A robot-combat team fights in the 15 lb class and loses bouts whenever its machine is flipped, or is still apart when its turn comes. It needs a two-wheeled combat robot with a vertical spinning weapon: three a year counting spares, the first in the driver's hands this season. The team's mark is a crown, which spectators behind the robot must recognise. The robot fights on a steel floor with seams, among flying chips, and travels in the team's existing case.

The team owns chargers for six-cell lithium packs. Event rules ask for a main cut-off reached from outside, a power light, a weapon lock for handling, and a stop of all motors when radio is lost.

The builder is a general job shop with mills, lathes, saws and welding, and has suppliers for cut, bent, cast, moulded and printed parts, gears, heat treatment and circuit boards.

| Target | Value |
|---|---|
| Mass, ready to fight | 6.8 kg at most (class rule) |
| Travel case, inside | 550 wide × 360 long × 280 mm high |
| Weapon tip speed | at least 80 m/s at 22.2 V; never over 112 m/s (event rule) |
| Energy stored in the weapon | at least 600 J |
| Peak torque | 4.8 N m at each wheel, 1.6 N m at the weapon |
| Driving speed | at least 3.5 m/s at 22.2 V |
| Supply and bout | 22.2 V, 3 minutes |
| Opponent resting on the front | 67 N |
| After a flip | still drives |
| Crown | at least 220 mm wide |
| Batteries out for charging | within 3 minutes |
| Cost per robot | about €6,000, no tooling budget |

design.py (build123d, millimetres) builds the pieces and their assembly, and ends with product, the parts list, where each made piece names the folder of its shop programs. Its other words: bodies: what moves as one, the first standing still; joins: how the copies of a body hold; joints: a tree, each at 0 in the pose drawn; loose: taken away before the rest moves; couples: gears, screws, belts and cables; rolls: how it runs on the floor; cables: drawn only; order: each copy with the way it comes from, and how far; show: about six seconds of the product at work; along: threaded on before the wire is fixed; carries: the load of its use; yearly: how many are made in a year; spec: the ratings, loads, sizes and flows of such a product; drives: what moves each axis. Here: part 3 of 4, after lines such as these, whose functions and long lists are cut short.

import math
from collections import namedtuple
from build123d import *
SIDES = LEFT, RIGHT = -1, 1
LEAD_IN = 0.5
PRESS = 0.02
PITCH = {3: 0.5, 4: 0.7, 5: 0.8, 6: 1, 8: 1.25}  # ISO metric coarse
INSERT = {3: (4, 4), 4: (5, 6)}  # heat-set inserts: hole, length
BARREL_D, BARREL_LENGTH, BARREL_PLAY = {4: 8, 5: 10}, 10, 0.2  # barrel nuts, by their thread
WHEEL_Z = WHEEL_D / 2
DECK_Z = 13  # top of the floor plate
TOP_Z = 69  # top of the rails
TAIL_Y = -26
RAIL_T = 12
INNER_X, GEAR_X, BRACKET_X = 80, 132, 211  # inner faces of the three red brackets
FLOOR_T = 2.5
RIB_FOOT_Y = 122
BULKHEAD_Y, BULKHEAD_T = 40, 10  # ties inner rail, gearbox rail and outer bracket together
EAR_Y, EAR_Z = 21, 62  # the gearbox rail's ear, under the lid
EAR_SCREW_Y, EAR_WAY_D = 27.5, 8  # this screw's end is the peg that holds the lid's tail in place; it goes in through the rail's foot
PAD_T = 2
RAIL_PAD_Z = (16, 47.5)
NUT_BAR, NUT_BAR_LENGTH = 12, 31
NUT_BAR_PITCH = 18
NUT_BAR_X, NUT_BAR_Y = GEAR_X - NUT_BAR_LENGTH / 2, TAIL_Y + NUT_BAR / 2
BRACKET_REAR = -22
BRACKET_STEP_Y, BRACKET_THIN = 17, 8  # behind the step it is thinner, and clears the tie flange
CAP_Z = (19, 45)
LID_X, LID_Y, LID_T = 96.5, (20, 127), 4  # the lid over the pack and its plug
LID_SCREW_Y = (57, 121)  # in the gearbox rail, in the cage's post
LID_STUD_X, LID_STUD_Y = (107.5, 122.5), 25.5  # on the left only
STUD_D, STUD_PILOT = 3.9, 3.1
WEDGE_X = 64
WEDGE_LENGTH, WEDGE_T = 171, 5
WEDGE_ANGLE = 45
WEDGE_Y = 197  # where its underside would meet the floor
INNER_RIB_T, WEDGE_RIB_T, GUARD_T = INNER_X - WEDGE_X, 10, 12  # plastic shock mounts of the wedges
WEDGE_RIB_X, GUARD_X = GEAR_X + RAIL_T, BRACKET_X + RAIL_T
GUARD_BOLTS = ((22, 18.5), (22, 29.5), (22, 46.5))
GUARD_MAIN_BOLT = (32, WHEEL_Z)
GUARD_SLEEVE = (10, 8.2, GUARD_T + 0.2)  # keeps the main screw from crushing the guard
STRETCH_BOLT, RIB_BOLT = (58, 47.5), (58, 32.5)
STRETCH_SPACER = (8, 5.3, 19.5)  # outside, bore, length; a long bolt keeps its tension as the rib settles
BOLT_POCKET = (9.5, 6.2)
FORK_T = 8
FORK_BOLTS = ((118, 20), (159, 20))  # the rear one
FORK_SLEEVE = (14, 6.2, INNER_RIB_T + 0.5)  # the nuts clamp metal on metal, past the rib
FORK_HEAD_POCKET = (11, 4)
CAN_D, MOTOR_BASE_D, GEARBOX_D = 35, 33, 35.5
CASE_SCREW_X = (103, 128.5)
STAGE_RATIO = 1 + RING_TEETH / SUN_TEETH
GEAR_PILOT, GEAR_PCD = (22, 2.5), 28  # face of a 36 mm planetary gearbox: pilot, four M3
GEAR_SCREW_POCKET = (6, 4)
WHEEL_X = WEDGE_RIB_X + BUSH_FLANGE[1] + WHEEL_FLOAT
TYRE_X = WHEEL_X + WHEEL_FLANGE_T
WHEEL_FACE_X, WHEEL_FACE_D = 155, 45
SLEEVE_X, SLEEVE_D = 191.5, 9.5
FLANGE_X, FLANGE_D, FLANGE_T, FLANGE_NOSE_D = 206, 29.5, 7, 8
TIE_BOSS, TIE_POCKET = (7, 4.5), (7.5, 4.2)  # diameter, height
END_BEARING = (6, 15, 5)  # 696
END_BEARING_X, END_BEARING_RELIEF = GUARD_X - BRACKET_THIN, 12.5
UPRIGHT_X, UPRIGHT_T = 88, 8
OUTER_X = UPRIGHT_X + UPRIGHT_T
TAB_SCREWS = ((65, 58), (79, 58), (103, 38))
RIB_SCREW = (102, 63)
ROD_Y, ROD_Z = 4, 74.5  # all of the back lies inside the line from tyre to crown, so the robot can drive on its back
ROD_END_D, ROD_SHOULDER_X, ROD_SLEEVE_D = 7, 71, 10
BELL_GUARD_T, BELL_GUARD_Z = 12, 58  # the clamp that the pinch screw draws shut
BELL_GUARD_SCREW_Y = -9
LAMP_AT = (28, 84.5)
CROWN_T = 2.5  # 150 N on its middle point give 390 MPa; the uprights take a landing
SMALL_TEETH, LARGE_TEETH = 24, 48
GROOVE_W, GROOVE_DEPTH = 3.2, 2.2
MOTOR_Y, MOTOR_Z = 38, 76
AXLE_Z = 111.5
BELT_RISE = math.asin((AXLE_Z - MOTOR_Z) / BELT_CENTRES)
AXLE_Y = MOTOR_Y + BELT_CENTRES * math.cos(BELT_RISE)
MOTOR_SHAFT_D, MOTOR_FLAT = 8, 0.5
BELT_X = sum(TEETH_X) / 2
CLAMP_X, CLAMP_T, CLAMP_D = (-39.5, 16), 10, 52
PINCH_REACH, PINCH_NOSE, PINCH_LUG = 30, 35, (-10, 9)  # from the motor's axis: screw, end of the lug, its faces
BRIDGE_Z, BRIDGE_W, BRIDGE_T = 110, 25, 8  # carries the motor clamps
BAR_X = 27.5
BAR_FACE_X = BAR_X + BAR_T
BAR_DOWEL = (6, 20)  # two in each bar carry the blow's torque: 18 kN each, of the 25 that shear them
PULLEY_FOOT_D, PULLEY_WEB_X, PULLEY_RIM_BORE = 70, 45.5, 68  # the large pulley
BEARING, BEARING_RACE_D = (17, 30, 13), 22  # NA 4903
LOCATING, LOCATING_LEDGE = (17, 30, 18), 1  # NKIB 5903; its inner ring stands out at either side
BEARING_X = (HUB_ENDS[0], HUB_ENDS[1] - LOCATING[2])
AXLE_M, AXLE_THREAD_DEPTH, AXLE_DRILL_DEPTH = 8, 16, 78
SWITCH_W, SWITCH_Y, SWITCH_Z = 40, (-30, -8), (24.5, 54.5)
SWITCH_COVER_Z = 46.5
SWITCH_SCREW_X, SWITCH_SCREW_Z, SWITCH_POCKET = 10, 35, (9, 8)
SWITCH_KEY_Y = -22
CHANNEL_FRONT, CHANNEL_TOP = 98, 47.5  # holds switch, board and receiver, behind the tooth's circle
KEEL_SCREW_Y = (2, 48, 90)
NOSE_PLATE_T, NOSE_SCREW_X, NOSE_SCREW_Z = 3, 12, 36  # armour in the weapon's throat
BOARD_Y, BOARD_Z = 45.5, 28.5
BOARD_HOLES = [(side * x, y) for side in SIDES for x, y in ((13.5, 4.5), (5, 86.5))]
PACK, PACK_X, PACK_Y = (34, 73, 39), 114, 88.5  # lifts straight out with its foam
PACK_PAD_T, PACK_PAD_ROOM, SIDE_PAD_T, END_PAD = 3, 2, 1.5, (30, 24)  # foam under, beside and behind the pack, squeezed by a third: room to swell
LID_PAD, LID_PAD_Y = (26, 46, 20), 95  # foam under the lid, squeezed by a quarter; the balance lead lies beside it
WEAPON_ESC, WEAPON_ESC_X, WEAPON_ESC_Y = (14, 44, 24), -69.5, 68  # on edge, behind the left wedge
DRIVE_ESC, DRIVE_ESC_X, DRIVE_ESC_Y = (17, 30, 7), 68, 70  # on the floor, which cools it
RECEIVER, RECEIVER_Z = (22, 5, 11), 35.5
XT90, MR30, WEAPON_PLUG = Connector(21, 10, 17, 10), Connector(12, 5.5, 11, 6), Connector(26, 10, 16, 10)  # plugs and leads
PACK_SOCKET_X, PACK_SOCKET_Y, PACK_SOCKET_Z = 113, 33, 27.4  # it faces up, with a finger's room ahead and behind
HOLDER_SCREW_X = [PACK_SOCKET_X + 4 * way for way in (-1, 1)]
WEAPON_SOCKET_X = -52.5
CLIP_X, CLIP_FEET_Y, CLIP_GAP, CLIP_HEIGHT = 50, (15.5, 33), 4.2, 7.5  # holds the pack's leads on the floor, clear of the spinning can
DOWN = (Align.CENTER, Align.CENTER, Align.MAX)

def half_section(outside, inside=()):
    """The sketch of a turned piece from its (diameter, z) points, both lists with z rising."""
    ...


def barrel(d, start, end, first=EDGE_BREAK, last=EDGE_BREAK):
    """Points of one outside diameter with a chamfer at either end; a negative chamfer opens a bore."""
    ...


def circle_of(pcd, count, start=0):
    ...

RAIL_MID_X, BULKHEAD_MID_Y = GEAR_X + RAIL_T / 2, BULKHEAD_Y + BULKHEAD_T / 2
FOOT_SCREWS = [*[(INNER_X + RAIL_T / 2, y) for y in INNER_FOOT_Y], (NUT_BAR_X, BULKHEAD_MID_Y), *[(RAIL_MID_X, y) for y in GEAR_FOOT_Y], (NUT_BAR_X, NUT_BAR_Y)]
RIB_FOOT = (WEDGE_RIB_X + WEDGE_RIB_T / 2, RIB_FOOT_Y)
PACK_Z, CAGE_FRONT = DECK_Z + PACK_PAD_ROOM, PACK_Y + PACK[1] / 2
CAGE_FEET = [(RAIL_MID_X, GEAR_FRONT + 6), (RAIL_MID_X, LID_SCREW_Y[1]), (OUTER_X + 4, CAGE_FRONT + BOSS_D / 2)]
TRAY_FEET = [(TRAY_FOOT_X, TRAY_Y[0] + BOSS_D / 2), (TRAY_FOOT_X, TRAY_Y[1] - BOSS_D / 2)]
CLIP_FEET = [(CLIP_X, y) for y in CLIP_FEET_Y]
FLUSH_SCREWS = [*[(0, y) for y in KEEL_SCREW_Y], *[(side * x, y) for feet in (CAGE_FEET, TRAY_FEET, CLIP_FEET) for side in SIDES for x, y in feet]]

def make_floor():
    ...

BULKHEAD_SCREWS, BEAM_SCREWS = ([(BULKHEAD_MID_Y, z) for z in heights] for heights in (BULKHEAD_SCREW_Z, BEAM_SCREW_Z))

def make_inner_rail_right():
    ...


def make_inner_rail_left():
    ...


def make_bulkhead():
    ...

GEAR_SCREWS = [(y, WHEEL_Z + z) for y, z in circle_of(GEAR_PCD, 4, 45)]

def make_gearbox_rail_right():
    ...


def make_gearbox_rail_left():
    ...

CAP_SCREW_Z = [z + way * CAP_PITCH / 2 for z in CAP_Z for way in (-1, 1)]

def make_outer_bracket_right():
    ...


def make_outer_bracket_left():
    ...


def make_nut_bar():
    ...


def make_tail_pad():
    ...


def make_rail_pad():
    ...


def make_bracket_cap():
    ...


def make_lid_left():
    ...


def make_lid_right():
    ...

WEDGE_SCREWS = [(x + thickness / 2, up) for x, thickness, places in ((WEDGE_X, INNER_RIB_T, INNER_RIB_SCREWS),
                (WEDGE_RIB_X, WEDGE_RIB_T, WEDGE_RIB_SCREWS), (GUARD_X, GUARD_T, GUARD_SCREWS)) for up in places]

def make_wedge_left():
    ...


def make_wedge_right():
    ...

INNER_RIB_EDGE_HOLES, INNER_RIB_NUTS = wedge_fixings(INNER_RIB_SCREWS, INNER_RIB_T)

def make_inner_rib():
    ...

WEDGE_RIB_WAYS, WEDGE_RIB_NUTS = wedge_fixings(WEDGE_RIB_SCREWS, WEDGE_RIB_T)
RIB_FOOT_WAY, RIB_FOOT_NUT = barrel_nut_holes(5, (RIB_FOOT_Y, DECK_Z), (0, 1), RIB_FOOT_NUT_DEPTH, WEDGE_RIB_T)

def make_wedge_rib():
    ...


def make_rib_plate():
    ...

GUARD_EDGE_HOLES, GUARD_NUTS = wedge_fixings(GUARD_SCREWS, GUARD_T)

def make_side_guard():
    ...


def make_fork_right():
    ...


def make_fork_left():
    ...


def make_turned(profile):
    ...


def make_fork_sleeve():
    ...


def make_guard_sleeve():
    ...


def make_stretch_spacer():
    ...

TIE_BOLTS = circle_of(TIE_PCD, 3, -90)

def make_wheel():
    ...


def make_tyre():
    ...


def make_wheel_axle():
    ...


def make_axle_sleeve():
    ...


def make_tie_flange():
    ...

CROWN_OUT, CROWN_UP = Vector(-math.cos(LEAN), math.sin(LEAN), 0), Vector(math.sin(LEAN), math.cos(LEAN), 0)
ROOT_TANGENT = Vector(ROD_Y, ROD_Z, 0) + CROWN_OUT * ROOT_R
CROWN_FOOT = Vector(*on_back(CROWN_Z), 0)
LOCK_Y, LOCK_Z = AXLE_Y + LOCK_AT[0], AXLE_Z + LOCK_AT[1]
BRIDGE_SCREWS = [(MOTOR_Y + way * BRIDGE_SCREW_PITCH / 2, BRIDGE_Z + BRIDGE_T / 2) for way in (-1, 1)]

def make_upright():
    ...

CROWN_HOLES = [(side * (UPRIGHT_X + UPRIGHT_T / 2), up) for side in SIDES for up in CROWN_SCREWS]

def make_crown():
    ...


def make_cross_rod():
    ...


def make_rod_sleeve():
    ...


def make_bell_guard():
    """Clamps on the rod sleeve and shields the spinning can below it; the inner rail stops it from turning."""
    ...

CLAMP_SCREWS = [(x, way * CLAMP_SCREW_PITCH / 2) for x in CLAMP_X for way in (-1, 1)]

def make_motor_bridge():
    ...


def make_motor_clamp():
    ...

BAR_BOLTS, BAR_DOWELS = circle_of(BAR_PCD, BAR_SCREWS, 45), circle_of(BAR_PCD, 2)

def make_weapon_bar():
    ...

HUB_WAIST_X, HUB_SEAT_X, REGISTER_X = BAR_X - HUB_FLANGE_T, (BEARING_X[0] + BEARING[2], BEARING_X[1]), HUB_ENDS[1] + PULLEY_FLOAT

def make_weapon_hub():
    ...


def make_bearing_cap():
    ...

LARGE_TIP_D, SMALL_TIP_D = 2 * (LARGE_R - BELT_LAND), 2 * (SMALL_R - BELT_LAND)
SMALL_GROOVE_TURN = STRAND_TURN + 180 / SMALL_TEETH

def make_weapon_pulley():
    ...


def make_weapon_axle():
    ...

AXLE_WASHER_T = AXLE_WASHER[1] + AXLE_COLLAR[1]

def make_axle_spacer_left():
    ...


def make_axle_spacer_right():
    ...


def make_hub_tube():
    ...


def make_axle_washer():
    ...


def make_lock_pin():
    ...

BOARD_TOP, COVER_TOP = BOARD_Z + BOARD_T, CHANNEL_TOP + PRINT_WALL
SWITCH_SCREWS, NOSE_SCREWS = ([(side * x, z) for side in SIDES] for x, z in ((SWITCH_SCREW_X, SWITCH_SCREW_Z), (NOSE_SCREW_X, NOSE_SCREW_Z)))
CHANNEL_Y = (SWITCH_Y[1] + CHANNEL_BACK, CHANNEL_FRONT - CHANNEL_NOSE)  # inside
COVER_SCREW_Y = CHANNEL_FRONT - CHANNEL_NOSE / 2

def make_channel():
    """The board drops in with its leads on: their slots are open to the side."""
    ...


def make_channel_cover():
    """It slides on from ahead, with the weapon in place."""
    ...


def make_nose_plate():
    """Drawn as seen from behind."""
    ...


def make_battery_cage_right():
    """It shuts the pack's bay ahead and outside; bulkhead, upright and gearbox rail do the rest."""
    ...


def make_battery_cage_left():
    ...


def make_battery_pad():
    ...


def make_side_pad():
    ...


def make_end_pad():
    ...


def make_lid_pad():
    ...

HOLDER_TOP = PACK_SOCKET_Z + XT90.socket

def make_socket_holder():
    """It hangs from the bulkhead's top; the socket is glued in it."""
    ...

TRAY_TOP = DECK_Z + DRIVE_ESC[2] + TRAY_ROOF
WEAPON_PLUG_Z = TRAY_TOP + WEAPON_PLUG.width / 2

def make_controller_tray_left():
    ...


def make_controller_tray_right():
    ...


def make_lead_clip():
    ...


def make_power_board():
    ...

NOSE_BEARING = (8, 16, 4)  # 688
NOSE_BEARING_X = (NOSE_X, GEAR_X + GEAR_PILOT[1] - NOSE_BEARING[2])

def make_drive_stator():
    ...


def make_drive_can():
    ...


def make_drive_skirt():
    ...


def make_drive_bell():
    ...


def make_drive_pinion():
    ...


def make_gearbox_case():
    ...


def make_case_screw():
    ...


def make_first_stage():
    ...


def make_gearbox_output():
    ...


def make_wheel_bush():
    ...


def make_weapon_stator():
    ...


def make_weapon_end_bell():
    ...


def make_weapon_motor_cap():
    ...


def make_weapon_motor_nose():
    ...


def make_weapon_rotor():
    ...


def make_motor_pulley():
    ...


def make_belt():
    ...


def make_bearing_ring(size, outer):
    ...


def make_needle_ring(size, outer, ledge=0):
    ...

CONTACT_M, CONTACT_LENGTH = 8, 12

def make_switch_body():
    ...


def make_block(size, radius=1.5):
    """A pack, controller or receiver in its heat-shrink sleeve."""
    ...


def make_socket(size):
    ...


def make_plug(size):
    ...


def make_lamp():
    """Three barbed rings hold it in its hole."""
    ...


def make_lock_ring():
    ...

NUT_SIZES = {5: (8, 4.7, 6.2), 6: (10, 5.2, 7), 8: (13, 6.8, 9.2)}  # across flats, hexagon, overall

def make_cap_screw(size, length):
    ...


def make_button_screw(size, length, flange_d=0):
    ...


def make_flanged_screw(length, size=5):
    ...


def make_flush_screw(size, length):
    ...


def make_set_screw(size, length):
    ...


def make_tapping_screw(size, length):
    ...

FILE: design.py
def make_lock_nut(size):
    across_flats, hexagon, height = NUT_SIZES[size]
    with BuildPart() as nut:
        with BuildSketch():
            RegularPolygon(across_flats / 2, 6, major_radius=False)
        extrude(amount=height)
        revolve(half_section([*barrel(1.16 * across_flats, 0, hexagon, 0.08 * across_flats, 0.08 * across_flats), (0.94 * across_flats, hexagon),
                              (0.8 * across_flats, height)], barrel(size, 0, height, 0, 0)), Axis.Z, mode=Mode.INTERSECT)
    return nut.part


def make_washer(bore, d, thickness):
    return make_turned((barrel(d, 0, thickness, 0, 0), barrel(bore, 0, thickness, 0, 0)))


def make_insert(size):
    d, length = INSERT[size]
    return make_turned((barrel(d, -length, 0, 0, 0), barrel(size, -length, 0, 0, 0)))


def make_barrel_nut(size):
    """Its thread runs along X; the slot for a screwdriver shows the way."""
    with BuildPart() as nut:
        revolve(half_section(barrel(BARREL_D[size], -BARREL_LENGTH, 0, LEAD_IN, LEAD_IN)), Axis.Z)
        Box(BARREL_LENGTH, 1.2, 1.5, align=DOWN, mode=Mode.SUBTRACT)
        with Locations(Plane.YZ.shift_origin((0, 0, -BARREL_LENGTH / 2))):
            Cylinder(size / 2, 2 * BARREL_LENGTH, mode=Mode.SUBTRACT)
    return nut.part


def make_dowel():
    d, length = BAR_DOWEL
    return make_turned((barrel(d + PRESS / 2, 0, length, LEAD_IN, LEAD_IN), ()))


WASHER_4, WASHER_8 = (4.3, 9, 0.8), (8.4, 24, 2)


# ================================================================ places
def wall(x, y=0, z=0):
    """For a piece drawn in side view, or a round one whose Z is the robot's x."""
    return Plane((x, y, z), x_dir=(0, 1, 0), z_dir=(1, 0, 0)).location


def walls(x, thickness):
    return [wall(-x - thickness), wall(x)]


def outward(side, x, y, z):
    """Z points away from the robot's middle, Y up."""
    return Plane((side * x, y, z), x_dir=(0, side, 0), z_dir=(side, 0, 0)).location


def inward(side, x, y, z):
    return outward(-side, -x, y, z)


def rearward(x, y, z, upright=False):
    return Plane((x, y, z), x_dir=(0, 0, 1) if upright else (1, 0, 0), z_dir=(0, -1, 0)).location


def forward(x, y, z):
    return Plane((x, y, z), x_dir=(1, 0, 0), z_dir=(0, 1, 0)).location


def downward(x, y, z):
    return Location((x, y, z), (180, 0, 0))


def on_wheel_axis(x=0):
    return [outward(side, x, 0, WHEEL_Z) for side in SIDES]


WEDGE_OUT = (0, math.sin(math.radians(WEDGE_ANGLE)), math.cos(math.radians(WEDGE_ANGLE)))
CROWN_NORMAL = (0, CROWN_OUT.X, CROWN_OUT.Y)
ON_WEDGE = Plane((0, WEDGE_Y, 0), x_dir=(-1, 0, 0), z_dir=WEDGE_OUT).location
ON_CROWN = Plane((0, CROWN_FOOT.X, CROWN_FOOT.Y), x_dir=(1, 0, 0), z_dir=CROWN_NORMAL).location
ON_MOTOR, ON_AXLE = wall(0, MOTOR_Y, MOTOR_Z), wall(0, AXLE_Y, AXLE_Z)
ON_ROTOR = ON_MOTOR * Rot(0, 0, SMALL_GROOVE_TURN + 6 * 360 / SMALL_TEETH)
UNDER_Z, CAP_X = DECK_Z - FLOOR_T, GUARD_X - BRACKET_THIN / 2
PULLEY_SCREW_LENGTH = 10
CONTACT_TOP = SWITCH_COVER_Z + 3
RECEIVER_Y = CHANNEL_Y[1] - RECEIVER[1] / 2
FORK_X = INNER_X - FORK_SLEEVE[2] - FORK_T
PHASE_SOCKET_Y, PHASE_PLUG_Z = DRIVE_ESC_Y - DRIVE_ESC[1] / 2, DECK_Z + DRIVE_ESC[2] / 2
WEAPON_SOCKET_Y = WEAPON_ESC_Y + WEAPON_ESC[1] / 2
PACK_SOCKETS = [Pos(side * PACK_SOCKET_X, PACK_SOCKET_Y, PACK_SOCKET_Z) for side in SIDES]
PHASE_SOCKETS = [rearward(side * DRIVE_ESC_X, PHASE_SOCKET_Y, PHASE_PLUG_Z) for side in SIDES]
WEAPON_SOCKET = rearward(WEAPON_SOCKET_X, WEAPON_SOCKET_Y, WEAPON_PLUG_Z, True)
WEDGE_NUTS = [(x + thickness / 2, *nut.at[:2]) for x, thickness, nuts in ((WEDGE_X, INNER_RIB_T, INNER_RIB_NUTS),
              (WEDGE_RIB_X, WEDGE_RIB_T, WEDGE_RIB_NUTS), (GUARD_X, GUARD_T, GUARD_NUTS)) for nut in nuts]


def barrel_nut_place(side, x, y, z, toward_screw):
    return Plane((side * (x + BARREL_LENGTH / 2), y, z), x_dir=toward_screw, z_dir=(side, 0, 0)).location


if __name__ == "__main__":
    upright, weapon_bar, motor_clamp, rod_sleeve, bell_guard = make_upright(), make_weapon_bar(), make_motor_clamp(), make_rod_sleeve(), make_bell_guard()
    inner_rib, wedge_rib, side_guard, stretch_spacer = make_inner_rib(), make_wedge_rib(), make_side_guard(), make_stretch_spacer()
    nut_bar, tail_pad, rail_pad, bracket_cap, guard_sleeve = make_nut_bar(), make_tail_pad(), make_rail_pad(), make_bracket_cap(), make_guard_sleeve()
    wheel, tyre, wheel_axle, axle_sleeve, tie_flange = make_wheel(), make_tyre(), make_wheel_axle(), make_axle_sleeve(), make_tie_flange()
    drive_stator, drive_can, drive_skirt, drive_bell, drive_pinion = make_drive_stator(), make_drive_can(), make_drive_skirt(), make_drive_bell(), make_drive_pinion()
    gearbox_case, case_screw, first_stage, gearbox_output, wheel_bush = make_gearbox_case(), make_case_screw(), make_first_stage(), make_gearbox_output(), make_wheel_bush()
    end_inner, end_outer, nose_inner, nose_outer = (make_bearing_ring(size, outer) for size in (END_BEARING, NOSE_BEARING) for outer in (False, True))
    battery_pad, side_pad, end_pad, lid_pad, pack, drive_esc = make_battery_pad(), make_side_pad(), make_end_pad(), make_lid_pad(), make_block(PACK, 2), make_block(DRIVE_ESC)
    flanged_10, flanged_12, flanged_16, flanged_20, flanged_30 = (make_flanged_screw(length) for length in (10, 12, 16, 20, 30))
    button_4x10, button_4x16, button_5x20, button_6x16, button_6x40, button_8x25 = (make_button_screw(*size) for size in ((4, 10), (4, 16), (5, 20), (6, 16), (6, 40), (8, 25)))
    cap_3x6, cap_3x8, cap_3x14, cap_4x20, cap_4x60 = (make_cap_screw(*size) for size in ((3, 6), (3, 8), (3, 14), (4, 20), (4, 60)))
    cap_5x25, cap_5x45, cap_6x20 = (make_cap_screw(*size) for size in ((5, 25), (5, 45), (6, 20)))
    flush_3x8, flush_3x10, flush_4x25, flush_5x20 = (make_flush_screw(*size) for size in ((3, 8), (3, 10), (4, 25), (5, 20)))
    set_4x6, nut_5, nut_6, barrel_4, barrel_5, dowel = make_set_screw(4, 6), make_lock_nut(5), make_lock_nut(6), make_barrel_nut(4), make_barrel_nut(5), make_dowel()
    washer_4, insert_3, insert_4, lid_stud = make_washer(*WASHER_4), make_insert(3), make_insert(4), make_tapping_screw(STUD_D, 13)
    bulkhead, rib_plate, fork_sleeve, lead_clip, socket_holder = make_bulkhead(), make_rib_plate(), make_fork_sleeve(), make_lead_clip(), make_socket_holder()
    pack_socket, pack_plug, phase_socket, phase_plug = (make(size) for size in (XT90, MR30) for make in (make_socket, make_plug))
    rib_face = WEDGE_RIB_X + WEDGE_RIB_T

    assembly = Compound(children=[
        Pos(0, 0, UNDER_Z) * make_floor(),  # Floor-1
        wall(-INNER_X) * make_inner_rail_left(),  # Inner rail left-1
        wall(INNER_X) * make_inner_rail_right(),  # Inner rail right-1
        wall(-GEAR_X) * make_gearbox_rail_left(),  # Gearbox rail left-1
        wall(GEAR_X) * make_gearbox_rail_right(),  # Gearbox rail right-1
        wall(-BRACKET_X) * make_outer_bracket_left(),  # Outer bracket left-1
        wall(BRACKET_X) * make_outer_bracket_right(),  # Outer bracket right-1
        *[place * bulkhead for place in (rearward(0, BULKHEAD_Y, 0) * Rot(0, 180, 0), rearward(0, BULKHEAD_Y + BULKHEAD_T, 0))],  # Bulkhead
        *[Pos(side * NUT_BAR_X, NUT_BAR_Y, DECK_Z + NUT_BAR / 2) * nut_bar for side in SIDES],  # Nut bar
        *[rearward(side * NUT_BAR_X, TAIL_Y, DECK_Z + NUT_BAR / 2) * tail_pad for side in SIDES],  # Tail pad
        *[rearward(side * RAIL_MID_X, TAIL_Y, sum(RAIL_PAD_Z) / 2, True) * rail_pad for side in SIDES],  # Rail pad
        *[rearward(side * CAP_X, BRACKET_REAR, z, True) * bracket_cap for side in SIDES for z in CAP_Z],  # Bracket cap
        Pos(0, 0, TOP_Z) * make_lid_left(),  # Lid left-1
        Pos(0, 0, TOP_Z) * make_lid_right(),  # Lid right-1
        ON_WEDGE * Pos(WEDGE_X, 0) * make_wedge_left(),  # Wedge left-1
        ON_WEDGE * Pos(-WEDGE_X, 0) * make_wedge_right(),  # Wedge right-1
        *[place * inner_rib for place in walls(WEDGE_X, INNER_RIB_T)],  # Inner rib
        *[place * wedge_rib for place in walls(WEDGE_RIB_X, WEDGE_RIB_T)],  # Wedge rib
        *[place * side_guard for place in walls(GUARD_X, GUARD_T)],  # Side guard
        *[outward(side, GUARD_X, *GUARD_MAIN_BOLT) * guard_sleeve for side in SIDES],  # Guard sleeve
        wall(-FORK_X) * make_fork_left(),  # Fork left-1
        wall(FORK_X) * make_fork_right(),  # Fork right-1
        *[inward(side, INNER_X, *at) * fork_sleeve for side in SIDES for at in FORK_BOLTS],  # Fork sleeve
        *[place * rib_plate for place in walls(rib_face, PAD_T)],  # Rib plate
        *[outward(side, rib_face + PAD_T, *STRETCH_BOLT) * stretch_spacer for side in SIDES],  # Stretch spacer
        *[place * drive_stator for place in on_wheel_axis()],  # Drive stator
        *[place * drive_can for place in on_wheel_axis()],  # Drive rotor can
        *[place * drive_skirt for place in on_wheel_axis()],  # Drive rotor skirt
        *[place * drive_bell for place in on_wheel_axis()],  # Drive rotor bell
        *[place * drive_pinion for place in on_wheel_axis()],  # Sun pinion
        *[place * gearbox_case for place in on_wheel_axis()],  # Gearbox case
        *[side * Rot(0, 0, turn) * Location((GEARBOX_D / 2 - 1.8, 0, x), (0, 90, 0)) * case_screw
          for side in on_wheel_axis() for x in CASE_SCREW_X for turn in range(0, 360, 90)],  # Case screw
        *[place * first_stage for place in on_wheel_axis()],  # First planet carrier
        *[place * gearbox_output for place in on_wheel_axis()],  # Output planet carrier
        *[place * Pos(0, 0, x) * nose_inner for place in on_wheel_axis() for x in NOSE_BEARING_X],  # Gearbox bearing inner ring
        *[place * Pos(0, 0, x) * nose_outer for place in on_wheel_axis() for x in NOSE_BEARING_X],  # Gearbox bearing outer ring
        *[place * wheel_bush for place in on_wheel_axis(WEDGE_RIB_X)],  # Wheel bush
        *[place * wheel for place in on_wheel_axis(WHEEL_X)],  # Wheel
        *[place * tyre for place in on_wheel_axis(TYRE_X)],  # Tyre
        *[place * Rot(0, 0, 30) * wheel_axle for place in on_wheel_axis(WHEEL_FACE_X)],  # Wheel axle
        *[place * axle_sleeve for place in on_wheel_axis(SLEEVE_X)],  # Axle sleeve
        *[place * tie_flange for place in on_wheel_axis(FLANGE_X)],  # Tie flange
        *[place * end_inner for place in on_wheel_axis(END_BEARING_X)],  # End bearing inner ring
        *[place * end_outer for place in on_wheel_axis(END_BEARING_X)],  # End bearing outer ring
        *[place * upright for place in walls(UPRIGHT_X, UPRIGHT_T)],  # Upright
        ON_CROWN * make_crown(),  # Crown-1
        wall(0, ROD_Y, ROD_Z) * make_cross_rod(),  # Cross rod-1
        *[outward(side, ROD_SHOULDER_X, ROD_Y, ROD_Z) * rod_sleeve for side in SIDES],  # Rod sleeve
        *[place * bell_guard for place in walls(INNER_X - BELL_GUARD_T / 2, BELL_GUARD_T)],  # Bell guard
        Pos(0, MOTOR_Y, BRIDGE_Z) * make_motor_bridge(),  # Motor bridge-1
        *[ON_MOTOR * Pos(0, 0, x - CLAMP_T / 2) * motor_clamp for x in CLAMP_X],  # Motor clamp
        ON_MOTOR * make_weapon_stator(),  # Weapon stator-1
        ON_MOTOR * make_weapon_end_bell(),  # Weapon motor end bell-1
        ON_MOTOR * make_weapon_motor_cap(),  # Weapon motor cap-1
        ON_MOTOR * make_weapon_motor_nose(),  # Weapon motor nose-1

        ON_ROTOR * make_weapon_rotor(),  # Weapon rotor-1
        ON_ROTOR * make_motor_pulley(),  # Motor pulley-1
        ON_MOTOR * Location((0, 0, BELT_X), (0, 0, math.degrees(BELT_RISE))) * make_belt(),  # Belt-1
        *[ON_AXLE * Pos(0, 0, x) * weapon_bar for x in (-BAR_FACE_X, BAR_X)],  # Weapon bar
        ON_AXLE * make_weapon_hub(),  # Weapon hub-1
        ON_AXLE * make_weapon_pulley(),  # Weapon pulley-1
        ON_AXLE * Pos(0, 0, -BAR_FACE_X - PAD_T) * make_bearing_cap(),  # Bearing cap-1
        ON_AXLE * Pos(0, 0, BEARING_X[0]) * make_needle_ring(BEARING, False),  # Weapon bearing inner ring-1
        ON_AXLE * Pos(0, 0, BEARING_X[0]) * make_needle_ring(BEARING, True),  # Weapon bearing outer ring-1
        ON_AXLE * Pos(0, 0, BEARING_X[1]) * make_needle_ring(LOCATING, False, LOCATING_LEDGE),  # Locating bearing inner ring-1
        ON_AXLE * Pos(0, 0, BEARING_X[1]) * make_needle_ring(LOCATING, True),  # Locating bearing outer ring-1
        ON_AXLE * make_weapon_axle(),  # Weapon axle-1
        ON_AXLE * Pos(0, 0, HUB_SEAT_X[0]) * make_hub_tube(),  # Hub tube-1
        inward(LEFT, UPRIGHT_X, AXLE_Y, AXLE_Z) * make_axle_spacer_left(),  # Axle spacer left-1
        inward(RIGHT, UPRIGHT_X, AXLE_Y, AXLE_Z) * make_axle_spacer_right(),  # Axle spacer right-1
        outward(LEFT, OUTER_X, AXLE_Y, AXLE_Z) * make_axle_washer(),  # Axle washer-1
        outward(LEFT, OUTER_X, LOCK_Y, LOCK_Z) * make_lock_pin(),  # Lock pin-1
        outward(LEFT, OUTER_X - UPRIGHT_T / 2, LOCK_Y, LOCK_Z) * make_lock_ring(),  # Lock ring-1
        make_channel(),  # Channel-1
        make_channel_cover(),  # Channel cover-1
        rearward(0, CHANNEL_FRONT + NOSE_PLATE_T, 0) * make_nose_plate(),  # Nose plate-1
        make_switch_body(),  # Switch body-1
        Pos(0, SWITCH_KEY_Y, CONTACT_TOP) * make_set_screw(CONTACT_M, CONTACT_LENGTH),  # Switch contact-1
        Pos(0, BOARD_Y, BOARD_Z) * make_power_board(),  # Power board-1
        Pos(WEAPON_ESC_X, WEAPON_ESC_Y, TRAY_TOP) * make_block(WEAPON_ESC),  # Weapon controller-1
        make_battery_cage_left(),  # Battery cage left-1
        make_battery_cage_right(),  # Battery cage right-1
        *[Pos(side * PACK_X, PACK_Y, PACK_Z) * pack for side in SIDES],  # Battery
        *[downward(side * PACK_X, PACK_Y, PACK_Z) * battery_pad for side in SIDES],  # Battery pad
        *[place * side_pad for side in SIDES for place in (
            inward(side, PACK_X - PACK[0] / 2, PACK_Y, PACK_Z + PACK[2] / 2), outward(side, PACK_X + PACK[0] / 2, PACK_Y, PACK_Z + PACK[2] / 2))],  # Side pad
        *[rearward(side * PACK_X, PACK_Y - PACK[1] / 2, PACK_Z + 2 + END_PAD[1] / 2) * end_pad for side in SIDES],  # End pad
        *[Pos(side * PACK_X, LID_PAD_Y, (PACK_Z + PACK[2] + TOP_Z - LID_PAD[2]) / 2) * lid_pad for side in SIDES],  # Lid pad
        *[Pos(side * PACK_SOCKET_X, 0, 0) * socket_holder for side in SIDES],  # Socket holder
        make_controller_tray_left(),  # Controller tray left-1
        make_controller_tray_right(),  # Controller tray right-1
        *[Pos(side * CLIP_X, 0, DECK_Z) * lead_clip for side in SIDES],  # Lead clip
        *[Pos(side * DRIVE_ESC_X, DRIVE_ESC_Y, DECK_Z) * drive_esc for side in SIDES],  # Drive controller
        Pos(0, RECEIVER_Y, RECEIVER_Z) * make_block(RECEIVER, 1),  # Receiver-1
        *[place * pack_socket for place in PACK_SOCKETS],  # Pack socket
        *[place * pack_plug for place in PACK_SOCKETS],  # Pack plug
        *[place * phase_socket for place in PHASE_SOCKETS],  # Phase socket
        *[place * phase_plug for place in PHASE_SOCKETS],  # Phase plug
        WEAPON_SOCKET * make_socket(WEAPON_PLUG),  # Weapon socket-1
        WEAPON_SOCKET * make_plug(WEAPON_PLUG),  # Weapon plug-1
        outward(LEFT, OUTER_X, *LAMP_AT) * make_lamp(),  # Power lamp-1
        *[downward(side * x, y, UNDER_Z) * flanged_12 for side in SIDES for x, y in FOOT_SCREWS],  # Floor screw
        *[downward(side * RIB_FOOT[0], RIB_FOOT_Y, UNDER_Z) * flanged_20 for side in SIDES],  # Rib foot screw
        *[barrel_nut_place(side, RIB_FOOT[0], *RIB_FOOT_NUT.at[:2], (0, 0, 1)) * barrel_5 for side in SIDES],  # Rib foot nut
        *[inward(side, INNER_X, *at) * button_5x20 for side in SIDES for at in BULKHEAD_SCREWS],  # Bulkhead screw
        *[outward(side, WEDGE_RIB_X, *BULKHEAD_SCREWS[1]) * button_5x20 for side in SIDES],  # Gearbox rail screw
        *[outward(side, GUARD_X, *at) * flush_5x20 for side in SIDES for at in BEAM_SCREWS],  # Bracket screw
        *[downward(*at, UNDER_Z) * flush_3x8 for at in FLUSH_SCREWS],  # Flush screw
        *[downward(*at, DECK_Z) * insert_3 for at in FLUSH_SCREWS],  # Foot insert
        *[rearward(side * x, TAIL_Y - PAD_T, z) * flanged_10 for side in SIDES for x, z in (
            (NUT_BAR_X - NUT_BAR_PITCH / 2, DECK_Z + NUT_BAR / 2), (NUT_BAR_X + NUT_BAR_PITCH / 2, DECK_Z + NUT_BAR / 2), (RAIL_MID_X, sum(RAIL_PAD_Z) / 2))],  # Pad screw
        *[rearward(side * CAP_X, BRACKET_REAR - PAD_T, z) * button_4x10 for side in SIDES for z in CAP_SCREW_Z],  # Cap screw
        *[Pos(side * RAIL_MID_X, y, TOP_Z + LID_T) * flush_3x10 for side in SIDES for y in LID_SCREW_Y],  # Lid screw
        *[Pos(side * RAIL_MID_X, LID_SCREW_Y[1], TOP_Z) * insert_3 for side in SIDES],  # Lid insert
        *[downward(*at) * lid_stud for at in ((RAIL_MID_X, EAR_SCREW_Y, EAR_Z), *[(-x, LID_STUD_Y, TOP_Z) for x in LID_STUD_X])],  # Coarse screw
        downward(-RAIL_MID_X, EAR_SCREW_Y, EAR_Z) * make_tapping_screw(STUD_D, 19),  # Long coarse screw-1
        *[ON_WEDGE * Pos(-side * x, up, WEDGE_T) * flush_4x25 for side in SIDES for x, up in WEDGE_SCREWS],  # Wedge screw
        *[barrel_nut_place(side, *at, WEDGE_OUT) * barrel_4 for side in SIDES for at in WEDGE_NUTS],  # Wedge nut
        *[outward(side, GUARD_X + GUARD_T, *at) * button_5x20 for side in SIDES for at in GUARD_BOLTS],  # Guard screw
        *[outward(side, GUARD_X + GUARD_SLEEVE[2], *GUARD_MAIN_BOLT) * button_8x25 for side in SIDES],  # Guard main screw
        *[inward(side, GEAR_X + BOLT_POCKET[1], *STRETCH_BOLT) * cap_5x45 for side in SIDES],  # Stretch bolt
        *[outward(side, rib_face + PAD_T + STRETCH_SPACER[2], *STRETCH_BOLT) * nut_5 for side in SIDES],  # Stretch nut
        *[outward(side, rib_face + PAD_T, *RIB_BOLT) * cap_6x20 for side in SIDES],  # Rib bolt
        *[outward(side, INNER_X + RAIL_T - FORK_HEAD_POCKET[1], *at) * button_6x40 for side in SIDES for at in FORK_BOLTS],  # Fork bolt
        *[inward(side, FORK_X, *at) * nut_6 for side in SIDES for at in FORK_BOLTS],  # Fork nut
        *[inward(side, WEDGE_X, *RIB_SCREW) * flanged_30 for side in SIDES],  # Inner rib screw
        *[inward(side, INNER_X, *at) * button_6x16 for side in SIDES for at in TAB_SCREWS],  # Upright screw
        *[outward(side, WEDGE_RIB_X - GEAR_SCREW_POCKET[1], *at) * cap_3x14 for side in SIDES for at in GEAR_SCREWS],  # Gearbox screw
        *[inward(side, WHEEL_X + TIE_POCKET[1], y, WHEEL_Z + z) * cap_4x60 for side in SIDES for y, z in TIE_BOLTS],  # Tie bolt
        *[ON_CROWN * Pos(*at, CROWN_T) * button_4x10 for at in CROWN_HOLES],  # Crown screw
        *[Plane((side * (UPRIGHT_X + UPRIGHT_T / 2), ROOT_TANGENT.X, ROOT_TANGENT.Y), z_dir=CROWN_NORMAL).location * set_4x6 for side in SIDES],  # Rod set screw
        outward(RIGHT, OUTER_X, ROD_Y, ROD_Z) * make_flanged_screw(10, 4),  # Rod end screw-1
        *[downward(side * INNER_X, BELL_GUARD_SCREW_Y, BELL_GUARD_Z) * flanged_16 for side in SIDES],  # Guard pinch screw
        *[outward(side, OUTER_X, *at) * button_4x16 for side in SIDES for at in BRIDGE_SCREWS],  # Bridge screw
        *[Pos(x, MOTOR_Y + y, BRIDGE_Z + BRIDGE_T) * washer_4 for x, y in CLAMP_SCREWS],  # Clamp washer
        *[Pos(x, MOTOR_Y + y, BRIDGE_Z + BRIDGE_T + WASHER_4[2]) * button_4x16 for x, y in CLAMP_SCREWS],  # Clamp screw
        *[Pos(x, MOTOR_Y + PINCH_REACH, MOTOR_Z + PINCH_LUG[1]) * cap_4x20 for x in CLAMP_X],  # Clamp pinch screw
        ON_ROTOR * Location((MOTOR_SHAFT_D / 2 - MOTOR_FLAT + PULLEY_SCREW_LENGTH, 0, BELT_X), (0, 90, 0)) * make_set_screw(5, PULLEY_SCREW_LENGTH),  # Pulley set screw-1
        *[outward(side, HUB_WAIST_X, AXLE_Y + y, AXLE_Z + z) * dowel for side in SIDES for y, z in BAR_DOWELS],  # Bar dowel
        *[outward(LEFT, BAR_FACE_X + PAD_T, AXLE_Y + y, AXLE_Z + z) * cap_5x25 for y, z in BAR_BOLTS],  # Bar screw
        *[outward(RIGHT, PULLEY_WEB_X, AXLE_Y + y, AXLE_Z + z) * cap_5x25 for y, z in BAR_BOLTS],  # Pulley screw
        outward(LEFT, OUTER_X + AXLE_WASHER_T, AXLE_Y, AXLE_Z) * Rot(0, 0, 30) * make_lock_nut(AXLE_M),  # Axle nut-1
        outward(RIGHT, OUTER_X, AXLE_Y, AXLE_Z) * make_washer(*WASHER_8),  # Axle end washer-1
        outward(RIGHT, OUTER_X + WASHER_8[2], AXLE_Y, AXLE_Z) * make_button_screw(AXLE_M, 16),  # Axle end screw-1
        *[rearward(x, SWITCH_Y[0] + SWITCH_POCKET[1], z) * cap_4x20 for x, z in SWITCH_SCREWS],  # Switch screw
        *[rearward(x, SWITCH_Y[1], z) * insert_4 for x, z in SWITCH_SCREWS],  # Switch insert
        *[Pos(*at, BOARD_TOP) * cap_3x6 for at in BOARD_HOLES],  # Board screw
        *[Pos(*at, BOARD_Z) * insert_3 for at in BOARD_HOLES],  # Board insert
        Pos(0, COVER_SCREW_Y, COVER_TOP) * cap_3x6,  # Cover screw-1
        Pos(0, COVER_SCREW_Y, CHANNEL_TOP) * insert_3,  # Cover insert-1
        *[forward(x, CHANNEL_FRONT + NOSE_PLATE_T, z) * cap_3x8 for x, z in NOSE_SCREWS],  # Nose screw
        *[forward(x, CHANNEL_FRONT, z) * insert_3 for x, z in NOSE_SCREWS],  # Nose insert
        *[Pos(side * x, BULKHEAD_MID_Y, HOLDER_TOP) * flush_3x8 for side in SIDES for x in HOLDER_SCREW_X],  # Holder screw
    ])


# ================================================================ product
def made(name, material, finish):
    return {name: {"folder": name.lower().replace(" ", "_"), "material": material, "finish": finish}}


def handed(name, material, finish):
    return {**made(f"{name} left", material, finish), **made(f"{name} right", material, finish)}


def unit(name, material, finish, grams, **more):
    return {"bought": name, "material": material, "finish": finish, "grams": grams, **more}


def thread(male, size, start, end):
    return {"male": male, "d": size, "pitch": PITCH[size], "from": list(start), "to": list(end)}


def standard(name, finish="stainless steel"):
    return {"bought": name, "finish": finish}


def flanged(length, finish="zinc steel", size=5):
    return unit(f"flanged button head socket screw ISO 7380-2 M{size} x {length}, 10.9", "alloy steel", finish, round(size**2 * (10 + length) / 200, 1),
                threads=[thread(True, size, (0, 0, 0), (0, 0, -length))])


def coarse(length):
    return unit(f"pan head thread-forming screw ISO 7049 ST{STUD_D} x {length}, form F (flat end)", "hardened steel", BLACK_STEEL, round(0.7 + 0.06 * length, 1),
                threads=[{"male": True, "d": STUD_D, "pitch": -1.3, "from": [0, 0, 0], "to": [0, 0, -length]}])


def barrel_nut(size, grams):
    d, middle = BARREL_D[size], -BARREL_LENGTH / 2
    return unit(f"cross dowel barrel nut M{size}, {d} x {BARREL_LENGTH}, slotted, aluminium", ALLOY, "aluminium", grams,
                threads=[thread(False, size, (-d / 2, 0, middle), (d / 2, 0, middle))])


def connector(use, name, grams):
    return {f"{use} {half}": unit(f"keyed {half} {name}", "PA6 with gilded brass contacts", "yellow plastic", grams) for half in ("socket", "plug")}


def copies(name, first, last=None):
    return [f"{name}-{k}" for k in range(first, (last or first) + 1)]


def of_side(side, name, count=1):
    """The copies of a piece on one side; the left ones are numbered first."""
    first = 1 if side == LEFT else count + 1
    return copies(name, first, first + count - 1)


def put(names, way=None, travel=30, **more):
    step = {"put": [names] if isinstance(names, str) else names, **more}
    return {**step, "from": list(way), "travel": travel} if way else step


def group(name, *steps):
    return {"group": name, "steps": list(steps)}


HAND = {LEFT: "left", RIGHT: "right"}
ABOVE, BELOW, AHEAD, BEHIND, PORT, STARBOARD = (0, 0, 1), (0, 0, -1), (0, 1, 0), (0, -1, 0), (-1, 0, 0), (1, 0, 0)
ALLOY, STRONG_ALLOY = "aluminium 6061-T6", "aluminium 7075-T6"
RED, WHITE_METAL, BRIGHT_ALLOY, BRONZE = "#f01212 anodised", "#f4f4f0 anodised", "#f4f4f0 aluminium", "#e8c888 bronze"
BRIGHT_STEEL, BLACK_STEEL = "#f0f0ec stainless steel", "blackened steel"
GEARMOTOR = "brushless gear motor: outrunner 3536, 910 KV, 22.2 V, 30 A, with two-stage planetary gearbox 36 mm, 19:1, hexagon shaft 6"
WEAPON_MOTOR = "brushless inrunner motor 43 x 94, 900 KV, 22.2 V, 1440 W, 80 A peak, shaft 8 with flat"
SWITCH = "main power switch, screw type, 30 V DC, 160 A, 40 x 30 x 22"
NEEDLE_BEARING = "needle roller bearing NA 4903 with inner ring, 17 x 30 x 13, static 15 kN, greased"
LOCATING_BEARING = "combined needle roller and three-point ball bearing NKIB 5903, 17 x 30 x 20, static 15 kN, greased"
DRIVE_ROTOR = ("Drive rotor can", "Drive rotor skirt", "Drive rotor bell", "Sun pinion")
SPOOL = ("Output planet carrier", "Wheel", "Tyre", "Wheel axle", "Axle sleeve", "Tie flange", "End bearing inner ring")

pieces = {
    **made("Floor", STRONG_ALLOY, "aluminium"), **made("Bulkhead", STRONG_ALLOY, "#afaa93 paint"),
    **handed("Inner rail", ALLOY, RED), **handed("Gearbox rail", ALLOY, RED), **handed("Outer bracket", ALLOY, RED),
    **made("Nut bar", ALLOY, RED), **made("Tail pad", ALLOY, RED), **made("Rail pad", ALLOY, RED), **made("Bracket cap", ALLOY, RED),
    **handed("Lid", "PP", "white plastic"),
    **handed("Wedge", STRONG_ALLOY, "#afaa93 paint"),
    **made("Inner rib", "PC", "clear"), **made("Side guard", "PC", "clear"), **made("Bell guard", "PC", "clear"),
    **made("Wedge rib", "HDPE", "black plastic"), **made("Guard sleeve", STRONG_ALLOY, "black anodised"),
    **handed("Fork", "wear steel 450 HB", "#89897b paint"), **made("Fork sleeve", STRONG_ALLOY, "black anodised"), **made("Rib plate", ALLOY, WHITE_METAL),
    **made("Stretch spacer", "phosphor bronze", BRONZE), **made("Rod sleeve", "phosphor bronze", BRONZE),
    **made("Wheel", STRONG_ALLOY, "aluminium"), **made("Tyre", "rubber NR", "black rubber"),
    **made("Wheel axle", "stainless steel 303", BRIGHT_STEEL),
    **made("Axle sleeve", STRONG_ALLOY, BRIGHT_ALLOY), **made("Tie flange", STRONG_ALLOY, BRIGHT_ALLOY),
    **made("Upright", STRONG_ALLOY, WHITE_METAL),
    **made("Crown", STRONG_ALLOY, "#ffffe5 paint"),
    **made("Cross rod", ALLOY, BRIGHT_ALLOY), **made("Motor bridge", STRONG_ALLOY, "aluminium"), **made("Motor clamp", ALLOY, WHITE_METAL),
    **made("Weapon bar", "wear steel 450 HB", "#89897b paint"),
    **made("Weapon hub", STRONG_ALLOY, "aluminium"), **made("Weapon pulley", STRONG_ALLOY, "aluminium"),
    **made("Weapon axle", "alloy steel 42CrMo4", BLACK_STEEL),
    **made("Hub tube", ALLOY, "aluminium"), **made("Bearing cap", ALLOY, WHITE_METAL),
    **made("Axle spacer left", ALLOY, "#89897b anodised"), **made("Axle spacer right", ALLOY, "black anodised"),
    **made("Axle washer", STRONG_ALLOY, "black anodised"), **made("Lock pin", STRONG_ALLOY, RED),
    **made("Channel", "PA12", "white plastic"), **made("Channel cover", "PA12", "white plastic"), **made("Nose plate", STRONG_ALLOY, WHITE_METAL),
    **handed("Battery cage", "PA12", "black plastic"), **handed("Controller tray", "PA12", "black plastic"),
    **made("Socket holder", "PA12", "black plastic"), **made("Lead clip", "PA12", "black plastic"),
    **made("Battery pad", "foam", "black foam"), **made("Side pad", "foam", "black foam"), **made("End pad", "foam", "black foam"),
    **made("Lid pad", "foam", "#afaa93 foam"), **made("Power board", "FR4", "green plastic"),
    "Drive stator": unit(GEARMOTOR, "copper on silicon steel", "steel", 58),
    "Drive rotor can": unit(GEARMOTOR, "steel with magnets", BRIGHT_STEEL, 34),
    "Drive rotor skirt": unit(GEARMOTOR, "aluminium", "black anodised", 3),
    "Drive rotor bell": unit(GEARMOTOR, "aluminium", "black anodised", 7),
    "Sun pinion": unit(GEARMOTOR, "hardened steel", "steel", 11),
    "Gearbox case": unit(GEARMOTOR, "steel and aluminium", BRIGHT_STEEL, 88,
                         threads=[thread(False, 3, (*at, GEAR_X), (*at, GEAR_X - 7)) for at in circle_of(GEAR_PCD, 4, 45)]),
    "Case screw": unit(GEARMOTOR, "steel", "steel", 0.3),
    "Gearbox bearing inner ring": unit(GEARMOTOR, "bearing steel", "steel", 1), "Gearbox bearing outer ring": unit(GEARMOTOR, "bearing steel", "steel", 2.2),
    "First planet carrier": unit(GEARMOTOR, "hardened steel", "steel", 26),
    "Output planet carrier": unit(GEARMOTOR, "hardened steel", "steel", 34),
    "Wheel bush": unit("flanged plastic plain bush 14 x 16 x 10, flange 22 x 1, 7 kN", "filled pa6 with solid lubricant", "black plastic", 1),
    "End bearing inner ring": standard("BEARING 696", "steel"), "End bearing outer ring": standard("BEARING 696", "steel"),
    "Weapon bearing inner ring": unit(NEEDLE_BEARING, "bearing steel", "steel", 15), "Weapon bearing outer ring": unit(NEEDLE_BEARING, "bearing steel", "steel", 22),
    "Locating bearing inner ring": unit(LOCATING_BEARING, "bearing steel", "steel", 21), "Locating bearing outer ring": unit(LOCATING_BEARING, "bearing steel", "steel", 30),
    "Bar dowel": unit("hardened dowel pin 6 m6 x 20, steel, ISO 8734", "hardened steel, 60 HRC", "ground steel", 4.4),
    "Weapon stator": unit(WEAPON_MOTOR, "copper and silicon steel in aluminium", "#e6a0e8 anodised", 315),
    "Weapon motor end bell": unit(WEAPON_MOTOR, "aluminium", "aluminium", 30),
    "Weapon motor cap": unit(WEAPON_MOTOR, "aluminium", "black anodised", 9),
    "Weapon motor nose": unit(WEAPON_MOTOR, "aluminium", "aluminium", 8),
    "Weapon rotor": unit(WEAPON_MOTOR, "steel with magnets", "steel", 150),
    "Motor pulley": unit("timing pulley HTD 5M, 24 teeth, 9 mm belt, bore 8, two flanges, no hub", "aluminium 6061", "aluminium", 52,
                         threads=[thread(False, 5, (MOTOR_SHAFT_D / 2, 0, BELT_X), (SMALL_TIP_D / 2 - GROOVE_DEPTH, 0, BELT_X))]),
    "Belt": unit("timing belt round-tooth 5 mm, 9 wide, endless, 450 long, 90 teeth", "rubber", "black rubber", 14, flexible=True),
    "Lock ring": standard("ORING 5.5x1.5", "black rubber"),
    "Switch body": unit(SWITCH, "polyethylene with copper contacts", "white plastic", 36,
                        threads=[thread(False, CONTACT_M, (0, SWITCH_KEY_Y, SWITCH_COVER_Z), (0, SWITCH_KEY_Y, CONTACT_TOP - CONTACT_LENGTH))]),
    "Switch contact": unit(SWITCH, "copper", "copper", 4, threads=[thread(True, CONTACT_M, (0, 0, 0), (0, 0, -CONTACT_LENGTH))]),
    "Weapon controller": unit("brushless speed controller 6S 25 V, 80 A, with current, throttle and low-voltage limits, and adjustable brake at zero throttle and on signal loss", "aluminium and FR4", "black plastic", 40),
    "Drive controller": unit("reversing brushless speed controller 6S 25 V, 35 A, with current limit, low-voltage limit and signal-loss stop", "FR4", "black plastic", 14),
    "Battery": unit("lithium polymer battery 6S 22.2 V, 1100 mAh, 100 C, with balance lead", "lithium polymer cells", "#303038 plastic", 180),
    "Receiver": unit("radio receiver 2.4 GHz, 4 channels, 5 V, with failsafe and ceramic aerial", "FR4", "black plastic", 3),
    **connector("Pack", "XT90, 2 poles, 45 A, 90 A peak", 7),
    **connector("Phase", "MR30, 3 poles, 15 A, 30 A peak", 1.2),
    **connector("Weapon", "with 5 mm contacts, 3 poles, 55 A, 110 A peak", 9),
    "Power lamp": unit("push-in panel indicator lamp 8 mm, LED, 24 V DC, red", "PC", "#ff5a5a plastic", 2),
    "Floor screw": flanged(12), "Rib foot screw": flanged(20), "Pad screw": flanged(10),
    "Inner rib screw": flanged(30, BLACK_STEEL), "Guard pinch screw": flanged(16, BLACK_STEEL),
    "Flush screw": standard("ISO10642 M3x8"), "Lid screw": standard("ISO10642 M3x10"), "Holder screw": standard("ISO10642 M3x8"),
    "Wedge screw": standard("ISO10642 M4x25"), "Wedge nut": barrel_nut(4, 1.1), "Rib foot nut": barrel_nut(5, 1.6),
    "Bracket screw": standard("ISO10642 M5x20"), "Bulkhead screw": standard("ISO7380 M5x20"), "Gearbox rail screw": standard("ISO7380 M5x20", BLACK_STEEL),
    **{f"{use} insert": standard("INSERT M3x4", "brass") for use in ("Foot", "Board", "Cover", "Nose", "Lid")},
    "Switch insert": standard("INSERT M4x6", "brass"),
    "Cap screw": standard("ISO7380 M4x10"), "Crown screw": standard("ISO7380 M4x10"),
    "Bridge screw": standard("ISO7380 M4x16"), "Clamp screw": standard("ISO7380 M4x16"), "Upright screw": standard("ISO7380 M6x16", BLACK_STEEL),
    "Guard screw": standard("ISO7380 M5x20", BLACK_STEEL), "Guard main screw": standard("ISO7380 M8x25", BLACK_STEEL),
    "Fork bolt": standard("ISO7380 M6x40", BLACK_STEEL), "Axle end screw": standard("ISO7380 M8x16", BLACK_STEEL),
    "Coarse screw": coarse(13), "Long coarse screw": coarse(19),
    "Board screw": standard("ISO4762 M3x6"), "Cover screw": standard("ISO4762 M3x6"), "Nose screw": standard("ISO4762 M3x8"),
    "Gearbox screw": standard("ISO4762 M3x14"), "Rod end screw": flanged(10, BLACK_STEEL, 4),
    "Clamp pinch screw": standard("ISO4762 M4x20"), "Switch screw": standard("ISO4762 M4x20"), "Tie bolt": standard("ISO4762 M4x60", BRIGHT_STEEL),
    "Bar screw": standard("ISO4762 M5x25", BLACK_STEEL), "Pulley screw": standard("ISO4762 M5x25", BLACK_STEEL),
    "Stretch bolt": standard("ISO4762 M5x45"), "Rib bolt": standard("ISO4762 M6x20"),
    "Rod set screw": standard("ISO4026 M4x6", BLACK_STEEL), "Pulley set screw": standard("ISO4026 M5x10", BLACK_STEEL),
    "Stretch nut": standard("ISO7040 M5"), "Fork nut": standard("ISO7040 M6"), "Axle nut": standard("ISO7040 M8"),
    "Clamp washer": standard("ISO7089 M4"),
    "Axle end washer": unit("large or penny washer ISO7093 M8, 24 x 2, zinc steel", "steel", BLACK_STEEL, 6),
}


def drive_bodies(side):
    return {
        f"{HAND[side]} wheel": [*[copy for name in SPOOL for copy in of_side(side, name)], *of_side(side, "Tie bolt", 3),
                                *of_side(side, "Gearbox bearing inner ring", 2)],
        f"{HAND[side]} first stage": of_side(side, "First planet carrier"),
        f"{HAND[side]} rotor": [copy for name in DRIVE_ROTOR for copy in of_side(side, name)],
    }


def spindle(name, at):
    return {"name": name, "type": "hinge", "on": "frame", "moves": name, "at": list(at), "axis": [1, 0, 0]}


def drive_couples(side):
    wheel, stage, rotor = drive_bodies(side)
    output, first, sun = (of_side(side, name)[0] for name in ("Output planet carrier", "First planet carrier", "Sun pinion"))
    return [{"follows": stage, "drive": wheel, "ratio": STAGE_RATIO, "between": [first, output], "unit": True},
            {"follows": rotor, "drive": stage, "ratio": STAGE_RATIO, "between": [sun, first], "unit": True}]


def side_joins(side):
    """Glue is retaining compound in the wheel's spool, contact cement under the tyre, tape on pads and controllers, and resin in the holder."""
    hand = HAND[side]
    pairs = [("Tyre", "Wheel", "glue"), ("Wheel axle", "Wheel", "glue"), ("End bearing inner ring", "Wheel axle", "glue"), ("Bell guard", "Rod sleeve", "clamp"),
             ("Phase socket", "Drive controller", "solder"), ("Pack socket", "Socket holder", "glue"), *[(f"{where} pad", "Battery", "glue") for where in ("Battery", "End", "Lid")],
             *[(f"{use} plug", f"{use} socket", "press") for use in ("Pack", "Phase")]]  # a plug holds by its split pins, not by its nose
    handed_pairs = [("Drive controller", f"Controller tray {hand}-1", "glue"), ("Wheel bush", f"Gearbox rail {hand}-1", "press"), ("Motor clamp", "Weapon stator-1", "clamp")]
    return [*[[*of_side(side, one), *of_side(side, other), how] for one, other, how in pairs], *[[*of_side(side, one), other, how] for one, other, how in handed_pairs],
            *[[pad, *of_side(side, "Battery"), "glue"] for pad in of_side(side, "Side pad", 2)]]


CAGES, TRAYS = ([f"{name} {HAND[side]}-1" for side in SIDES] for name in ("Battery cage", "Controller tray"))
INSERT_HOLDERS = {
    "Foot insert": ["Channel-1"] * len(KEEL_SCREW_Y) + [holder for holders, feet in ((CAGES, CAGE_FEET), (TRAYS, TRAY_FEET), (copies("Lead clip", 1, 2), CLIP_FEET))
                                                        for holder in holders for _ in feet],
    "Board insert": ["Channel-1"] * len(BOARD_HOLES), "Switch insert": ["Channel-1"] * len(SWITCH_SCREWS),
    "Cover insert": ["Channel-1"], "Nose insert": ["Channel-1"] * len(NOSE_SCREWS), "Lid insert": CAGES,
}


def feet_of(name, *holders):
    """The floor's flush screws, or their inserts, that hold these copies."""
    return [f"{name}-{k}" for k, other in enumerate(INSERT_HOLDERS["Foot insert"], 1) if other in holders]


def wall_steps(side):
    """One inner rail, with the bulkhead, the inner rib and the fork."""
    hand, out, into = HAND[side], (side, 0, 0), (-side, 0, 0)
    return [
        group(f"{hand} wall",
              put(f"Inner rail {hand}-1"), put(of_side(side, "Bulkhead"), out), put(of_side(side, "Bulkhead screw", 2), into),
              put(of_side(side, "Fork bolt", 2), out, 55), put(of_side(side, "Fork sleeve", 2), into, 45),
              put(of_side(side, "Inner rib"), into, 45), put(of_side(side, "Wedge nut", 6)[:2], into),
              put(f"Fork {hand}-1", into), put(of_side(side, "Fork nut", 2), into)),
        put(f"@{hand} wall", ABOVE, 80), put(of_side(side, "Floor screw", len(FOOT_SCREWS))[:3], BELOW),
    ]


def drive_steps(side):
    """One gearmotor on its rail, with the wedge rib; the rail straddles the bulkhead."""
    hand, out, into = HAND[side], (side, 0, 0), (-side, 0, 0)
    gearmotor = [copy for name in (*DRIVE_ROTOR, "Drive stator", "Gearbox case", "First planet carrier", "Output planet carrier") for copy in of_side(side, name)]
    return [
        group(f"{hand} drive",
              put(f"Gearbox rail {hand}-1"), put(of_side(side, "Wheel bush"), out), put("Coarse screw-1" if side == RIGHT else "Long coarse screw-1", BELOW, 75),
              put([*gearmotor, *of_side(side, "Case screw", 8), *of_side(side, "Gearbox bearing inner ring", 2), *of_side(side, "Gearbox bearing outer ring", 2)], into),
              put(of_side(side, "Gearbox screw", 4), out),
              put(of_side(side, "Wedge rib"), out), put([*of_side(side, "Wedge nut", 6)[2:4], *of_side(side, "Rib foot nut")], out),
              put(of_side(side, "Rib plate"), out), put(of_side(side, "Rib bolt"), out),
              put(of_side(side, "Stretch bolt"), into, 55), put(of_side(side, "Stretch spacer"), out, 40), put(of_side(side, "Stretch nut"), out)),
        put(f"@{hand} drive", ABOVE, 80), put(of_side(side, "Gearbox rail screw"), out), put(of_side(side, "Nut bar"), BEHIND),
        put([*of_side(side, "Floor screw", len(FOOT_SCREWS))[3:], *of_side(side, "Rib foot screw")], BELOW),
    ]


def loom_steps():
    """Board, switch, controllers and sockets are wired on the bench, and laid on the floor as one; no lead passes a closed hole."""
    clips, holders = copies("Lead clip", 1, 2), copies("Socket holder", 1, 2)
    steps = [group("centre", put("Channel-1"), put(feet_of("Foot insert", "Channel-1"), BELOW), put(copies("Switch insert", 1, 2), BEHIND),
                   put(copies("Nose insert", 1, 2), AHEAD), put([*copies("Board insert", 1, 4), "Cover insert-1"], ABOVE),
                   put(["Switch body-1", "Switch contact-1"], BEHIND), put(copies("Switch screw", 1, 2), BEHIND, 35),
                   put("Power board-1", ABOVE), put(copies("Board screw", 1, 4), ABOVE), put("Receiver-1", ABOVE))]
    for side, tray, holder in zip(SIDES, TRAYS, holders):
        weapon = [put(["Weapon controller-1", "Weapon socket-1"], AHEAD, 50)] if side == LEFT else []
        steps += [group(f"{HAND[side]} tray", put(tray), put(feet_of("Foot insert", tray), BELOW), *weapon,
                        put(of_side(side, "Drive controller"), BELOW), put(of_side(side, "Phase socket"), BEHIND)),
                  group(f"{HAND[side]} socket", put(holder), put(of_side(side, "Pack socket"), BELOW))]
    steps += [put(["@centre", *[f"@{HAND[side]} {what}" for side in SIDES for what in ("tray", "socket")]], ABOVE, 80),
              put(feet_of("Flush screw", "Channel-1", *TRAYS), BELOW), put(copies("Holder screw", 1, 4), ABOVE),
              put(copies("Phase plug", 1, 2), path=[[0, -7, 0], [0, 0, 80]])]
    for side, clip in zip(SIDES, clips):
        steps += [group(f"{HAND[side]} clip", put(clip), put(feet_of("Foot insert", clip), BELOW)),
                  put(f"@{HAND[side]} clip", path=[[0, 0, 1], [-side * 15, 0, 0], [0, 0, 80]]), put(feet_of("Flush screw", clip), BELOW)]
    return steps


def tower_screw_steps(side):
    """These go in from inside: the upper ones come from above, the others through the weapon's throat."""
    *upper, lower = of_side(side, "Upright screw", 3)
    return [put(upper, path=[[-side * 17, 0, 0], [0, 0, 200]]), put(lower, path=[[-side * 34, 0, 0], [0, 200, 0]]),
            put(of_side(side, "Inner rib screw"), path=[[-side * 79, 0, 0], [0, 200, 0]])]

def armour_steps(side):
    """The wheel's spool, what carries its outer end, and the wedge."""
    hand, out, into, cage = HAND[side], (side, 0, 0), (-side, 0, 0), f"Battery cage {HAND[side]}-1"
    return [
        group(f"{hand} cage", put(cage), put(feet_of("Foot insert", cage), BELOW), put(of_side(side, "Lid insert"), ABOVE)),
        put(f"@{hand} cage", ABOVE, 260), put(feet_of("Flush screw", cage), BELOW),
        group(f"{hand} spool",
              put(of_side(side, "Wheel")), put(of_side(side, "Tyre"), into), put(of_side(side, "Wheel axle"), out),
              put(of_side(side, "Axle sleeve"), out, 40), put(of_side(side, "Tie flange"), out), put(of_side(side, "Tie bolt", 3), into, 80),
              put([*of_side(side, "End bearing inner ring"), *of_side(side, "End bearing outer ring")], out)),
        put(f"@{hand} spool", out, 90),
        group(f"{hand} end", put(f"Outer bracket {hand}-1"), put(of_side(side, "Bracket cap", 2), BEHIND), put(of_side(side, "Cap screw", 4), BEHIND)),
        put(f"@{hand} end", out), put(of_side(side, "Bracket screw", 2), out),
        put(of_side(side, "Side guard"), out), put([*of_side(side, "Guard sleeve"), *of_side(side, "Wedge nut", 6)[4:]], out),
        put([*of_side(side, "Guard screw", 3), *of_side(side, "Guard main screw")], out, 35),
        put(f"Wedge {hand}-1", AHEAD, 160), put(of_side(side, "Wedge screw", 6), WEDGE_OUT, 28),
    ]
